Subject: Single-use electroporation cuvette with cap

Hello,

We supply laboratories that put DNA into cells with electric pulses. They now buy their cuvettes elsewhere, and we want our own: a single-use electroporation cuvette with a cap. We expect to sell 1,000,000 a year. It should cost us no more than €0.40, before bagging and sterilising.

It must work in the generators that our customers have. The pocket is 12.65 to 13 mm square and 22 mm deep, with two sprung contacts on opposite walls, 5 to 20 mm above its floor. The cell keeps the standard cuvette outline, 12.5 mm square and 45 mm tall. The generator's lid leaves 60 mm above the pocket's floor, and our racks hold cuvettes at 18 mm pitch.

The protocols need 6.25 kV/cm at a setting of 2.5 kV, within 5% and even over the whole sample. Some generators reach 3 kV, and nothing may arc. Samples are 100 to 700 µL of aqueous buffer. If someone loads the cuvette a quarter turn wrong, the contacts must not touch metal.

Users want to see the sample and to reach the bottom with a 200 µL pipette tip, 50 mm long and 6 mm across at its collar. The filled cuvette must not leak, and must stand on a 10° slope.

The cap goes on with gloved hands, at any quarter turn, and comes off with 2 to 10 N, also after storage. A thumb may press it home with 70 N, and fingers may rock it sideways with 10 N. It keeps out dust and keeps in splashes, but need not hold pressure.

It is used at 0 to 40 °C, wiped outside with 70% ethanol, and sterilised in its bag by gamma rays at 25 kGy.

Regards,
Purchasing, laboratory consumables

---

**What the pulse fixes**

The field is the voltage over the gap, so 2.5 kV at 6.25 kV/cm needs 4.0 mm between two flat, parallel electrodes. The 5% allowance lets the gap lie between about 3.8 and 4.2 mm. At 3 kV the mean field is 3000 / 4 = 750 V/mm. Dry air stands about 3000 V/mm, so the air above the sample can hold across 4 mm if no sharp edge faces it; the sample itself has to be tested.

The pocket is stricter than the field. The cell is 12.5 mm wide and the smallest pocket 12.65 mm, which leaves 0.15 mm for all errors across the two contact faces.

**A narrow well under a wide mouth**

Electrodes over the full 45 mm would be the simplest layout, but the mouth would then be a 4 mm slot. With its point at the bottom, the pipette tip is about 5 mm thick at the rim, so it would jam. It would also take nearly twice the aluminium.

A sample of 700 µL between faces 4 mm apart and about 9.1 mm wide stands only 19 mm high. So the electrodes fill the lower half, and a 10 mm square chamber stands above them. Two 45° ramps lead the tip from the chamber into the well.

The well is 9.3 mm long at the top and 8.9 mm at the floor, and holds about 807 µL below the electrodes' tops. The smallest sample, 100 µL, still stands 2.8 mm deep on the flat floor. The electrodes reach past the well on both sides and 0.8 mm below its floor, so the whole sample lies between flat metal.

**Getting current through the wall without a leak**

Each electrode must touch the sample inside and the generator's contact outside. Flat plates glued into a moulded cell need dispensing and curing, put adhesive beside the sample, and let the glue film alter the gap. A solid bar moulded into the wall avoids glue, but has no undercut to hold it. It also has a section of 4.25 × 10.5 = 45 mm².

An H section needs about 26 mm². Its inner plate is the wet face, 10.5 mm wide and 1 mm thick. Its outer plate is the contact pad, also 10.5 mm wide and 1.2 mm thick. A 1.5 mm web joins them. Polycarbonate fills the channels beside the web and locks the electrode sideways, while the base and the ramps hold it endways.

Polycarbonate shrinks more than aluminium as it cools. It therefore clamps the wet plate's buried edges, which lie 0.6 to 0.8 mm deep in the windows and 0.8 mm deep in the floor. That is the seal. A full 700 µL sample ends about 3 mm below the electrodes' tops, so it does not stand against the joint there.

The pad's edges lie (12.5 − 10.5) / 2 = 1 mm behind the windows' faces. A contact that lies on a window after a wrong turn touches no metal.

**Holding 0.04 mm on an extrusion**

The width across the pads is the gap plus two electrode depths. At an ordinary extrusion tolerance of ±0.15 mm it could reach 12.8 mm and jam in the pocket. The profile is therefore drawn to ±0.04 mm on depth and pad width, which gives 12.58 mm at most with the gap at its nominal size.

The electrodes are 6063-T6 aluminium, sawn to 23 mm, tumbled to round the ends to R0.25, and cleaned. They stay bare, because anodising insulates. At two million a year this costs a saw cut each, with no machining of faces.

**Moulding the cell round its electrodes**

The body is clear polycarbonate, injection moulded round both electrodes. It lies on one window in the mould. A core blade between the electrodes sets the gap, and side jaws press the electrodes against it so that no melt covers the wet faces. These faces need no draft, and stay parallel. The plastic windows of the well and the chamber have 0.5°.

The ramps are the thickest plastic, up to 4.25 mm. The melt enters there, so that they can be packed while they shrink, and the gate marks stay above the 22 mm pocket. The floor is cored from below to 1.3 mm.

The base has a foot under each window with a 0.4 mm relief between them, so a slightly bowed base does not rock.

**A cap that grips without sealing**

A plug in the mouth would be compact, but pushing it in 5 mm drives about 0.5 mL of air into the cell, and pulling it out draws on the sample. A skirt outside the rim avoids both. If it fitted all round, it would have to stretch, and a small error in size would change the force greatly.

So the skirt stands 1.05 mm clear of the body at its free edge and grips by one rib in the middle of each wall. Each crest stands 0.25 mm into the body's wall and bows the 0.6 mm skirt outward. I estimate 5.1 N a rib; at a friction of 0.3, four ribs give about 6.1 N. Pushing the cap on, up the ribs' slopes, takes about 17 N. Air leaves between the ribs, and four equal sides accept any quarter turn.

The roof stops on the rim. A half-round tab of 7.6 mm radius gives gloved fingers a hold. It is 15.2 mm wide at its root and bridges the mouth, so a thumb's push goes to the walls on both sides. The cap is a straight-pull moulding in medical polypropylene, which is flexible enough for the skirt to spring off the mould over its ribs.

**Bought material and order of assembly**

Only the drawn H profile is bought to our drawing; there are no fasteners, gaskets or adhesive.

1. Saw, tumble and clean the electrodes, and gauge each lot.
2. Warm two, place them against the core blade with their thicker plates outward, and close the mould.
3. Mould the body round them.
4. Gauge the gap and the width across the pads; test insulation and leakage.
5. Push on the cap in a clean room, then bag and irradiate.

**Check against the brief**

- Outline: met, 12.5 mm square and 45 mm tall.
- Fit in the pocket: to be tested. The profile's tolerance leaves 0.07 mm to the smallest pocket for any error in the gap.
- Contacts: met. The pads' flat faces run from 1.75 to 24.25 mm up and cover the 5 to 20 mm zone.
- Height under the lid: met, 45 + 1 + 7.6 = 53.6 mm against 60 mm.
- Rack pitch: met, 15.8 mm caps at 18 mm pitch.
- Field: 6.25 kV/cm at the nominal gap. Gap and parallelism are to be tested on mouldings.
- Arcing at 3 kV: to be tested; the mean field is a quarter of what air stands.
- Sample of 100 to 700 µL: met, 807 µL.
- Wrong quarter turn: met for touch, 1 mm from contact to metal. Pads 11.7 mm wide would leave 0.4 mm, and a contact as wide as the window could spark to them: two such gaps in series would see 3000 / 0.8 = 3750 V/mm, above the 3000 V/mm taken for air. The pads are therefore 10.5 mm wide: two gaps of 1 mm see 3000 / 2 = 1500 V/mm, half of what air stands. This is to be tested, also for how the generators' contacts land on the narrower pads.
- Sight of the sample: met as moulded, through two clear windows. Gamma rays yellow ordinary polycarbonate, so a radiation-stabilised grade has to be chosen and viewed after 25 kGy.
- Pipette: met. The tip is about 3 mm thick where it enters the 4 mm well, and its 50 mm exceed the 42.7 mm from rim to floor.
- Leakage: to be tested.
- Slope of 10°: met. The centre of mass is about 19 mm up and the feet's flats reach 5.4 mm out, so it tips at about 16°.
- Cap at any quarter turn: met.
- Cap pull of 2 to 10 N: met by estimate, new and after storage, if friction lies between 0.25 and 0.39; this is not shown, and is to be tested. A 0.7 mm skirt with 0.13 mm of interference at the ribs would give 5 N when new, and 3 to 7.5 N over the spread of fit. Polypropylene relaxes, and about half may remain after storage, so the loosest of those caps could fall to 1.5 N. The skirt is therefore 0.6 mm thick, which leaves (0.6 / 0.7)³ = 0.63 of that stiffness, and the ribs' interference is 0.25 mm. The nominal pull is then 5 × 0.63 × 0.25 / 0.13 = 6.1 N and the spread 0.63 times as wide: 4.8 to 7.6 N when new, and about 2.4 N for the loosest after storage. All this takes a friction of 0.3: below 0.25 the loosest stored cap misses 2 N, and above 0.39 the tightest new one exceeds 10 N. Friction and relaxation must be measured, and the interference reset to suit.
- Thumb, 70 N: met. On the two rim walls under the tab's ends, 70 / (2 × 11 × 0.45) = 7 MPa on average. The tab, as a beam over the mouth, sees (70 × 11 / 4) / (1.2 × 7.6² / 6) = 17 MPa, against polypropylene's yield of about 30 MPa.
- Rocking, 10 N: strength not shown. Pushed at the tab's crown, 10 × 7.6 / (15.2 × 1.2² / 6) = 21 MPa at its root. The 0.3 mm radius there raises this about 1.4 times, to 29 MPa, against a yield of about 30 MPa. Polypropylene is weaker at 40 °C, so the root needs a larger radius or more thickness. That is then to be tested, as is whether the cap tilts off first.
- Dust and splashes: met by the roof on the rim and the skirt; it is no liquid seal.
- Temperature, ethanol and gamma rays: to be tested. The shrinkage that seals the well also leaves tension in the windows, an estimated 8 MPa, and more at the electrodes' ends. Stress cracking under ethanol is the main risk.
- Cost of €0.40: not costed. Sawn profile, one insert moulding, and a cap without a gasket serve it, but quotes for the parts and assembly are still needed.

One hazard stays open: the generator's contacts may drag harder than the cap grips, so lifting the cuvette by its cap can open it over the sample. It has to be lifted out by its body, of which 17.6 mm stand between pocket and cap. We have to ask you whether your instructions for use can require that; otherwise the cap's hold must change.

design.py (build123d, millimetres) builds the pieces and their assembly, and ends with product, the parts list, where each made piece names the folder of its shop programs. Its other words: bodies: what moves as one, the first standing still; joins: how the copies of a body hold; joints: a tree, each at 0 in the pose drawn; holds_by: the pair that keeps a setting, or hand, or load; loose: taken away before the rest moves; stops: copies that meet at the end of a range; order: each copy with the way it comes from, and how far; show: about six seconds of the product at work; yearly: how many are made in a year; spec: the ratings, loads, sizes and flows of such a product; fills: oil, gas, sand, potting or vacuum in a vessel, not drawn; tolerances: datums, sizes and fits that matter, by piece.

FILE: design.py
from math import radians, tan

from build123d import *


DRAFT = 0.5

# Body
WIDTH = 12.5  # standard cuvette, for a cuvette holder of 12.65 to 13
HEIGHT = 45  # standard cuvette
CORNER_R = 0.4
MOUTH = 10  # standard cuvette
MOUTH_R = 0.6
MOUTH_LEAD = 0.5  # leads a pipette tip in
RIM_CHAMFER = 0.3  # leads the cap on
BASE_WIDTH = 11.5
BASE_HEIGHT = 1.5
BASE_R = 1
BASE_DRAFT = 2
FOOT_R = 0.3
FOOT_WIDTH = 1.5
FOOT_HEIGHT = 0.4
GAP = 4  # between the wet faces: 2.5 kV on the pads gives 6.25 kV/cm
WELL_LENGTH = 9.3  # 800 microlitres stand below the electrodes' tops
FLOOR_LAP = 0.8  # depth to which the floor buries each wet plate's lower edge
FLOOR = BASE_HEIGHT + FLOOR_LAP
FLOOR_THICKNESS = 1.3
RECESS_WIDTH = 2.4  # cores the floor out from below
FLOOR_R = 0.5
LAND = 0.5  # blunt toe of each ramp, on the electrode's top
RAMP_ANGLE = 45

# Electrode
ELECTRODE_HEIGHT = 23
ELECTRODE_DEPTH = (WIDTH - GAP) / 2
PAD_THICKNESS = 1.2
PAD_WIDTH = 10.5  # its edges lie behind the windows' faces, clear of the contacts if it is loaded crosswise
WET_THICKNESS = 1
WET_WIDTH = 10.5  # windows and floor shrink on its three buried edges and seal the well
WEB = 1.5
PROFILE_TOL = 0.04  # on depth and pad width: the pads enter the holder and the mould shuts on them
END_R = 0.25  # tumbled edges: they leave no sharp notch in the plastic, and lead the pads between the contacts

# Cap
CAP_WIDTH = 15.8
CAP_HEIGHT = 6.4
CAP_R = 0.2
CAP_INSIDE_R = 0.3
SKIRT = 0.6  # the spring behind each rib
ROOF = 1  # stops on the body's rim against dust and splashes, and holds no pressure
CAP_DEPTH = CAP_HEIGHT - ROOF
TAB_R = 7.6
TAB_THICKNESS = 1.2
TAB_ROOT_R = 0.3
RIB_WIDTH = 1.2
RIB_GRIP = 0.25  # interference of each rib's crest on the body's wall
RIB_RELIEF = 0.1  # play of a rib at the roof
RIB_ENTRY = 1.1  # play of a rib at the skirt's edge, where it has run out into the wall
RIB_LEAD = 1.2  # length of a rib's sloped end, which centres the cap
RIB_CREST = 1.8  # height of the crest, up to which a gentler slope spreads the skirt
ROOF_RIB_LENGTH = 9.6  # its ends lie inside the mouth
ROOF_RIB_HEIGHT = 0.4

UPRIGHT = (Align.CENTER, Align.CENTER, Align.MIN)
ON_MIN_X = (Align.MIN, Align.CENTER)
ELECTRODE_PLACES = [Rot(0, 0, turn) * Pos(GAP / 2, 0, BASE_HEIGHT) for turn in (0, 180)]


def make_electrode():
    """A length of H profile: wet plate at x = 0, web, contact pad."""
    pad_back = ELECTRODE_DEPTH - PAD_THICKNESS
    with BuildPart() as electrode:
        with BuildSketch() as profile:
            Rectangle(WET_THICKNESS, WET_WIDTH, align=ON_MIN_X)
            Rectangle(ELECTRODE_DEPTH, WEB, align=ON_MIN_X)
            with Locations((pad_back, 0)):
                Rectangle(PAD_THICKNESS, PAD_WIDTH, align=ON_MIN_X)
            fillet(profile.vertices(), CORNER_R)
        extrude(amount=ELECTRODE_HEIGHT)
        fillet(electrode.faces().filter_by(Plane.XY).edges(), END_R)
    return electrode.part


def body_outside():
    """The base with a foot under each window, the waist between the pads, and the square top."""
    waist, shoulder = BASE_HEIGHT + END_R, BASE_HEIGHT + ELECTRODE_HEIGHT - END_R
    with BuildPart() as outside:
        # The waist wraps the pads' inner corners
        with BuildSketch(Plane.XY.offset(waist)):
            Rectangle(WIDTH - 2 * (PAD_THICKNESS - CORNER_R), WIDTH)
        extrude(amount=shoulder - waist)
        with BuildSketch(Plane.XY.offset(shoulder)):
            RectangleRounded(WIDTH, WIDTH, CORNER_R)
        extrude(amount=HEIGHT - shoulder)
        fillet(outside.edges().filter_by(Axis.Y).sort_by_distance((0, 0, shoulder))[:2], END_R)
        chamfer(outside.edges().group_by(Axis.Z)[-1], RIM_CHAMFER)
        # Base and feet
        with BuildSketch(-Plane.XY.offset(waist)):
            RectangleRounded(BASE_WIDTH, WIDTH, BASE_R)
        extrude(amount=waist, taper=BASE_DRAFT)
        fillet(outside.edges().group_by(Axis.Z)[0], FOOT_R)
        with BuildSketch(Plane.YZ):
            Trapezoid(WIDTH - 2 * FOOT_WIDTH, FOOT_HEIGHT, 90 - BASE_DRAFT, align=(Align.CENTER, Align.MIN))
        extrude(amount=WIDTH / 2, both=True, mode=Mode.SUBTRACT)
        # Recess under the well
        with BuildSketch():
            SlotOverall(WELL_LENGTH - 2 * FLOOR_R, RECESS_WIDTH, rotation=90)
        extrude(amount=FLOOR - FLOOR_THICKNESS, taper=BASE_DRAFT, mode=Mode.SUBTRACT)
        fillet(outside.edges(Select.LAST).group_by(Axis.Z)[-1], FOOT_R)
    return outside.part


def body_inside():
    """The upper chamber, two ramps and the well between the electrodes."""
    well_top = BASE_HEIGHT + ELECTRODE_HEIGHT + LAND
    ramp_top = well_top + ELECTRODE_DEPTH * tan(radians(RAMP_ANGLE))
    side = [(GAP / 2, well_top), (WIDTH / 2, ramp_top), (WIDTH / 2, HEIGHT)]
    rim = -Plane.XY.offset(HEIGHT)
    with BuildPart() as inside:
        with BuildSketch(rim):
            RectangleRounded(MOUTH, MOUTH, MOUTH_R)
        extrude(amount=HEIGHT - well_top, taper=DRAFT)
        with BuildSketch(Plane.XZ):
            Polygon(*side, *[(-x, z) for x, z in reversed(side)], align=None)
        extrude(amount=WIDTH / 2, both=True, mode=Mode.INTERSECT)
        # The lead-in runs out into the chamber
        with BuildSketch(rim):
            RectangleRounded(MOUTH + 2 * MOUTH_LEAD, MOUTH + 2 * MOUTH_LEAD, MOUTH_R + MOUTH_LEAD)
        extrude(amount=1.5 * MOUTH_LEAD, taper=45)
        # Only the well's windows have draft: the wet faces are parallel
        with BuildSketch(Plane.YZ) as well:
            with Locations((0, (FLOOR + well_top) / 2)):
                Trapezoid(WELL_LENGTH, well_top - FLOOR, 90 - DRAFT, rotation=180)
            fillet(well.vertices().group_by(Axis.Y)[0], FLOOR_R)
        extrude(amount=GAP / 2, both=True)
    return inside.part


def make_body():
    outside, inside, electrode = body_outside(), body_inside(), make_electrode()
    with BuildPart() as body:
        add(outside)
        add(inside, mode=Mode.SUBTRACT)
        with Locations(*ELECTRODE_PLACES):
            add(electrode, mode=Mode.SUBTRACT)
    return body.part


def cap_tab():
    """The half-round finger tab on z = 0, blended into the roof on both sides."""
    with BuildPart() as tab:
        with BuildSketch(Plane.YZ) as section:
            Trapezoid(TAB_THICKNESS, CAP_WIDTH / 2, 90 - DRAFT, align=(Align.CENTER, Align.MIN))
            Rectangle(CAP_WIDTH, ROOF, align=(Align.CENTER, Align.MAX))
            fillet(section.vertices().sort_by_distance((0, 0, 0))[:2], TAB_ROOT_R)
        extrude(amount=CAP_WIDTH / 2, both=True)
        with BuildSketch(Plane.XZ):
            Circle(TAB_R)
        extrude(amount=TAB_THICKNESS, both=True, mode=Mode.INTERSECT)
        split(bisect_by=Plane.XY)
    return tab.part


def cap_rib():
    """A round-nosed rib on the +x wall: a lead-in, a crest where the skirt can spring, and play at the stiff roof."""
    back = CAP_WIDTH / 2 - CAP_R
    with BuildPart() as rib:
        for z, play in ((0, RIB_ENTRY), (RIB_LEAD, 0), (RIB_CREST, -RIB_GRIP), (CAP_DEPTH, RIB_RELIEF)):
            with BuildSketch(Plane.XY.offset(z)):
                with Locations((WIDTH / 2 + play, 0)):
                    SlotOverall(2 * RIB_WIDTH, RIB_WIDTH, align=ON_MIN_X)
        loft(ruled=True)
        split(bisect_by=Plane.YZ.offset(back), keep=Keep.BOTTOM)
    return rib.part


def make_cap():
    """A square skirt standing on z = 0, with its roof, tab and ribs."""
    opening = CAP_WIDTH - 2 * SKIRT
    rib, tab = cap_rib(), cap_tab()
    with BuildPart() as cap:
        # Skirt and roof
        with BuildSketch():
            Rectangle(CAP_WIDTH, CAP_WIDTH)
        extrude(amount=CAP_HEIGHT, taper=DRAFT)
        fillet(cap.edges() - cap.edges().group_by(Axis.Z)[0], CAP_R)
        with BuildSketch():
            Rectangle(opening, opening)
        extrude(amount=CAP_DEPTH, taper=DRAFT, mode=Mode.SUBTRACT)
        fillet(cap.edges(Select.LAST).filter_by(lambda edge: edge.center().Z > RIB_LEAD), CAP_INSIDE_R)
        # A rib in the middle of each wall
        with PolarLocations(0, 4):
            add(rib)
        # Rib under the roof, across the tab
        with BuildSketch(-Plane.XY.offset(CAP_DEPTH)):
            SlotOverall(ROOF_RIB_LENGTH, RIB_WIDTH, rotation=90)
        extrude(amount=ROOF_RIB_HEIGHT, taper=DRAFT)
        with Locations((0, 0, CAP_HEIGHT)):
            add(tab)
    return cap.part


if __name__ == "__main__":
    assembly = Compound(children=[
        Location((0, 0, 0)) * make_body(),  # Body-1
        *[place * make_electrode() for place in ELECTRODE_PLACES],  # Electrode
        Location((0, 0, HEIGHT - CAP_DEPTH)) * make_cap(),  # Cap-1
    ])

# Handling, in mm and N
CAP_LIFT = 12
TOUCH = CAP_DEPTH - RIM_CHAMFER - RIB_LEAD  # lift at which the ribs meet the body's walls
CREST = CAP_DEPTH - RIM_CHAMFER - RIB_CREST  # lift below which their crests bear on the walls
CAP_FREE, CAP_DRAG = 6, 6.1  # four ribs press with about 5.1 N each, at a friction of 0.3
CAP_PUSH = 17  # up the slope to the crests, and again on the stop
HOLDER_DEPTH, HOLDER_DRAG = 22, 6  # the pulse generator's pocket and contacts
TIP_CLEAR = 0.2  # the pipette's tip stops just off the well's floor
TAB_GRIP = [0, 0, HEIGHT + ROOF + TAB_R / 2]
BODY_GRIP = [0, -WIDTH / 2, (BASE_HEIGHT + ELECTRODE_HEIGHT + HEIGHT - CAP_DEPTH) / 2]

product = {
    "name": "Electroporation cuvette, 4 mm gap, with push-on cap",
    "yearly": 1000000,
    "pieces": {
        "Body": {"folder": "body", "material": "PC", "finish": "clear"},
        "Electrode": {"folder": "electrode", "material": "aluminium 6063-T6", "finish": "aluminium"},
        "Cap": {"folder": "cap", "material": "PP medical", "finish": "#4cc4b8 translucent plastic"},
    },
    "tolerances": {"Electrode": {"datums": [[0, 0, ELECTRODE_HEIGHT / 2]],
                                 "features": [{"at": [ELECTRODE_DEPTH, 0, ELECTRODE_HEIGHT / 2], "place": PROFILE_TOL}]}},
    "bodies": {"cell": ["Body-1", "Electrode-1", "Electrode-2"], "cap": ["Cap-1"]},
    "joins": [["Body-1", "Electrode-1", "overmould"], ["Body-1", "Electrode-2", "overmould"]],
    # The cap only sticks on by its ribs and is taken right off; it fits at any quarter turn
    "joints": [{"name": "cap", "type": "slide", "on": "cell", "moves": "cap", "at": [0, 0, HEIGHT], "axis": [0, 0, 1],
                "range": [0, CAP_LIFT], "loose": True, "holds_by": ["Cap-1", "Body-1"]}],
    "stops": [{"joint": "cap", "at": 0, "between": ["Cap-1", "Body-1"]}],
    "fills": [{"in": "Body-1", "of": "water", "litres": 0.0008}],
    "order": [
        {"put": ["Electrode-1", "Electrode-2"]},  # against the core blade of the body's mould
        {"put": ["Body-1"], "from": [0, 0, 1], "travel": HEIGHT},  # not slid on but moulded round them
        {"put": ["Cap-1"], "from": [0, 0, 1], "travel": CAP_LIFT},  # then bagged and sterilised by gamma rays
    ],
    "show": [{"move": {"cap": CAP_LIFT}, "seconds": 2}, {"move": {"cap": CAP_LIFT}, "seconds": 1.5},
             {"move": {"cap": CAP_DEPTH}, "seconds": 1.5}, {"move": {"cap": 0}, "seconds": 1}],
    "spec": {
        "size": [CAP_WIDTH, CAP_WIDTH, HEIGHT + ROOF + TAB_R],
        "grams": 7.3,
        "mates": [["Body-1", "cuvette"]],
        "wetted": ["Body-1", "Electrode-1", "Electrode-2", "Cap-1"],  # the cap by splashes only
        "meets": ["water", "ethanol"],  # aqueous buffer inside, a wipe of 70% ethanol outside
        "range_c": [0, 40],
        "volts": 3000,  # a pulse of milliseconds, inside the generator's guarded holder
        "loads": [{"on": "Cap-1", "newtons": 70, "way": [0, 0, -1], "at": TAB_GRIP},  # a thumb pressing it home
                  {"on": "Cap-1", "newtons": 10, "way": [0, 1, 0], "at": TAB_GRIP}],  # fingers rocking it off
        "acts": [
            {"act": "lift", "grip": "Body-1", "at": BODY_GRIP, "curve": [[0, 0.072], [50, 0.072]], "source": "worked"},
            {"act": "pull cap off", "joint": "cap", "from": 0, "to": CAP_FREE, "grip": "Cap-1", "at": TAB_GRIP,
             "hold": "Body-1", "by": [["Cap-1", "Body-1"]], "source": "worked",
             "curve": [[0, 0], [0.1, CAP_DRAG], [CREST, CAP_DRAG], [CREST + RIB_GRIP, 0], [CAP_FREE, 0]]},
            {"act": "pipette in and out", "mate": "tip 200", "at": [0, 0, HEIGHT], "hold": "Body-1",
             "curve": [[0, 0], [HEIGHT - FLOOR - TIP_CLEAR, 0]], "source": "usual value"},
            {"act": "press cap on", "joint": "cap", "from": CAP_FREE, "to": 0, "grip": "Cap-1", "at": TAB_GRIP,
             "hold": "Body-1", "by": [["Cap-1", "Body-1"]], "source": "worked",
             "curve": [[CAP_FREE, 0], [TOUCH, 0], [CREST, CAP_PUSH], [CREST - RIM_CHAMFER, CAP_DRAG],
                       [0.1, CAP_DRAG], [0, CAP_PUSH]]},
            {"act": "load into holder", "mate": "cuvette holder", "grip": "Body-1", "at": BODY_GRIP,
             "by": ["drag of the holder's contacts"], "source": "usual value",
             "curve": [[0, 0], [3, HOLDER_DRAG], [HOLDER_DEPTH, HOLDER_DRAG]]},
            {"act": "take out of holder", "mate": "cuvette holder", "grip": "Body-1", "at": BODY_GRIP,
             "by": ["drag of the holder's contacts"], "source": "usual value",
             "curve": [[0, HOLDER_DRAG], [HOLDER_DEPTH - 3, HOLDER_DRAG], [HOLDER_DEPTH, 0]]},
        ],
    },
}
